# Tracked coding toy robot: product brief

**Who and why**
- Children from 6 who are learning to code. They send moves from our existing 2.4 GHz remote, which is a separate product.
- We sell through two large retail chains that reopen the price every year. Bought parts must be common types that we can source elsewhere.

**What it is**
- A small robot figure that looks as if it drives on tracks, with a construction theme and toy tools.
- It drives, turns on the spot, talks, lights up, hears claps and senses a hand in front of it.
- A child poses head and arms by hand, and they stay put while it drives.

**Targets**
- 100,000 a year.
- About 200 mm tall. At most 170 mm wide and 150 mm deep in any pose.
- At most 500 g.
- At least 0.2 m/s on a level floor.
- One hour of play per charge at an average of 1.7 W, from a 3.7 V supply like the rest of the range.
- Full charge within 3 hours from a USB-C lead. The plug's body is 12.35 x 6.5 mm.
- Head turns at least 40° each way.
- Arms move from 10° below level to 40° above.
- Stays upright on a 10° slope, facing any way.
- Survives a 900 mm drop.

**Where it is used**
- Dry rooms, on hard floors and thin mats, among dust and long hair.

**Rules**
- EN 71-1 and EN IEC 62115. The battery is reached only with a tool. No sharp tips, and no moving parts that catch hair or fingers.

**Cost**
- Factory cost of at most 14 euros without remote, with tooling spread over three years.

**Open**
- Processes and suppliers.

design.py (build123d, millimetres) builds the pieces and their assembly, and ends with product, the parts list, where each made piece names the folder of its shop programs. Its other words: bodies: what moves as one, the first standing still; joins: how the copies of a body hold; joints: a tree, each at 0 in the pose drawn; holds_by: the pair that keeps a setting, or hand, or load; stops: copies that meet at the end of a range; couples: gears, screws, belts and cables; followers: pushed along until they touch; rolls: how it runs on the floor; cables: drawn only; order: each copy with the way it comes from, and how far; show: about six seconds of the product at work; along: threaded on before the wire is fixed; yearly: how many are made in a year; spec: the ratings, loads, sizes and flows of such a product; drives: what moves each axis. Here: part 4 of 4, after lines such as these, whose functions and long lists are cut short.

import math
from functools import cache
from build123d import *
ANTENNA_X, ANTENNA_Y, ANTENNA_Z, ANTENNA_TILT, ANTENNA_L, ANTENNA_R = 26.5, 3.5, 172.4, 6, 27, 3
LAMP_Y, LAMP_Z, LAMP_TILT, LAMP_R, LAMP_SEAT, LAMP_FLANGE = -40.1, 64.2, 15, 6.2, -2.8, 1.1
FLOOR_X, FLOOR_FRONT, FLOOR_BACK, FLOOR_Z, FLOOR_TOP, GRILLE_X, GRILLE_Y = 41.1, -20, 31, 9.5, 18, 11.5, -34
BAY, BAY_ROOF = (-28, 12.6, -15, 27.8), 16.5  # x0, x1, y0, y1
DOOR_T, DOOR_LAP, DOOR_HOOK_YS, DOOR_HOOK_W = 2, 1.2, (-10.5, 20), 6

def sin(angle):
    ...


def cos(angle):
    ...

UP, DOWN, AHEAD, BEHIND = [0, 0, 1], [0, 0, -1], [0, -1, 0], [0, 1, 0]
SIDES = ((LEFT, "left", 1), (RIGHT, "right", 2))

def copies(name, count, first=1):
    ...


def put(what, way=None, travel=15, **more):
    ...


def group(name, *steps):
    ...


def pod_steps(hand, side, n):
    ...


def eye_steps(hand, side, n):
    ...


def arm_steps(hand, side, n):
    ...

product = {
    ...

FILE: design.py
    "order": [
        *[step for side in SIDES for step in (*pod_steps(*side), *eye_steps(*side), arm_steps(*side))],
        group("main board", put("Main board-1"), put([*copies("Two-pole connector", 4), "Eye connector-1", "Belly connector-1", "Charge socket-1", "Aerial-1"], UP), put(["Slide switch body-1", "Slide switch lever-1"], DOWN)),
        group("belly board", put("Belly board-1"), put([*copies("Infrared emitter", 2), "Infrared receiver-1", "Chest lamp-1"], AHEAD), put(["Tactile switch body-1", "Tactile switch plunger-1"], AHEAD)),
        group("chest", put("Torso front-1"), put("Chest lens-1", [0, round(cos(LAMP_TILT), 4), round(-sin(LAMP_TILT), 4)], 12), put(["Left hip cover-1", "Right hip cover-1"], AHEAD, 30), put("Belly frame-1", BEHIND, 45),
              put("Belly panel-1", BEHIND, 45), put("Button-1", BEHIND, 50), put("@belly board", BEHIND, 45), put(copies("Belly screw", 2), BEHIND, 45)),
        group("back", put("Torso back-1"), put("Speaker-1", AHEAD, 70), put("Speaker clamp-1", AHEAD, 70), put(copies("Speaker screw", 2), AHEAD, 70), put(copies("Pack knob", 2), UP),
              put("Tool rack-1", BEHIND, 20), put(copies("Rack screw", 2), BEHIND), put(copies("Toy saw", 2), UP), put(copies("Saw screw", 2), BEHIND)),
        group("neck", put("Neck-1"), put("Neck friction ring-1", in_place="opened"), put("Collar-1", DOWN, 25), put(copies("Neck screw", 2), DOWN, 20), put("Microphone-1", DOWN), put("Cable sleeve-1", UP, 30)),  # the ring is stretched over the flange
        group("crown", put("Crown-1"), put("Crown window-1", UP), *[put(f"Antenna-{n}", [round(-hand * sin(ANTENNA_TILT), 4), 0, round(-cos(ANTENNA_TILT), 4)], 36) for hand, side, n in SIDES]),
        group("face", put("Face-1"), put("Brow-1", AHEAD, 45), put("Brow screw-1", BEHIND, 40), put(copies("Eye bezel", 2), BEHIND, 50), put(["@left lens", "@right lens"], BEHIND, 50),
              put(["@left reflector", "@right reflector"], BEHIND, 50), put(copies("Eye screw", 4), BEHIND, 40)),
        group("head", put("Head back-1"), put(["@left ear", "@right ear"], AHEAD, 45), put("@crown", AHEAD, 60), put("@neck", AHEAD, 50), put("@face", AHEAD, 55), put(copies("Head screw", 4), BEHIND, 65)),
        group("door", put("Battery door-1"), put("Cell pad-1", UP)),
        put("Floor-1"), put("Door insert-1", DOWN), put("@main board", UP, 30), put(copies("Main board screw", 2), UP), put(["@left pod", "@right pod"], UP, 40), put(copies("Floor screw", 4), UP, 60),
        put("@back", BEHIND, 75), put(["@left arm", "@right arm"], AHEAD, 70), put("@head", AHEAD, 70), put("@chest", AHEAD, 85), put(copies("Torso screw", 4), BEHIND, 75),
        put(["Cell-1", "Cell connector-1"], DOWN), put("Screw retainer-1", DOWN),
        put("@door", turn={"at": [BAY[1], 0, FLOOR_Z - DOOR_T], "axis": BEHIND, "angle": -10}, path=[[-2.2, 0, -0.3], [0, 0, -15]]),
        put("Door screw-1", DOWN),  # the retainer then stays on the screw, and keeps it in the door
    ],
    "show": [  # only the wheels are driven; a hand poses neck and shoulders
        {"light": True, "seconds": 0.4},
        {"move": {"roll": 180}, "seconds": 1.2},
        {"move": {"neck": 40, "left shoulder": 55, "right shoulder": -30}, "seconds": 1.2},
        {"move": {"neck": -40, "left shoulder": 10, "right shoulder": 15}, "seconds": 1.2},
        {"move": {"neck": 0, "left shoulder": 0, "right shoulder": 0}, "seconds": 0.8},
        {"move": {"roll": 0}, "seconds": 1.2},
    ],
    "spec": {"grams": 440, "size": [None, None, 200], "volts": 3.7, "watts": 1.7, "run_hours": 1, "use": "toy", "drop_mm": 900},  # the mass is an estimate
}
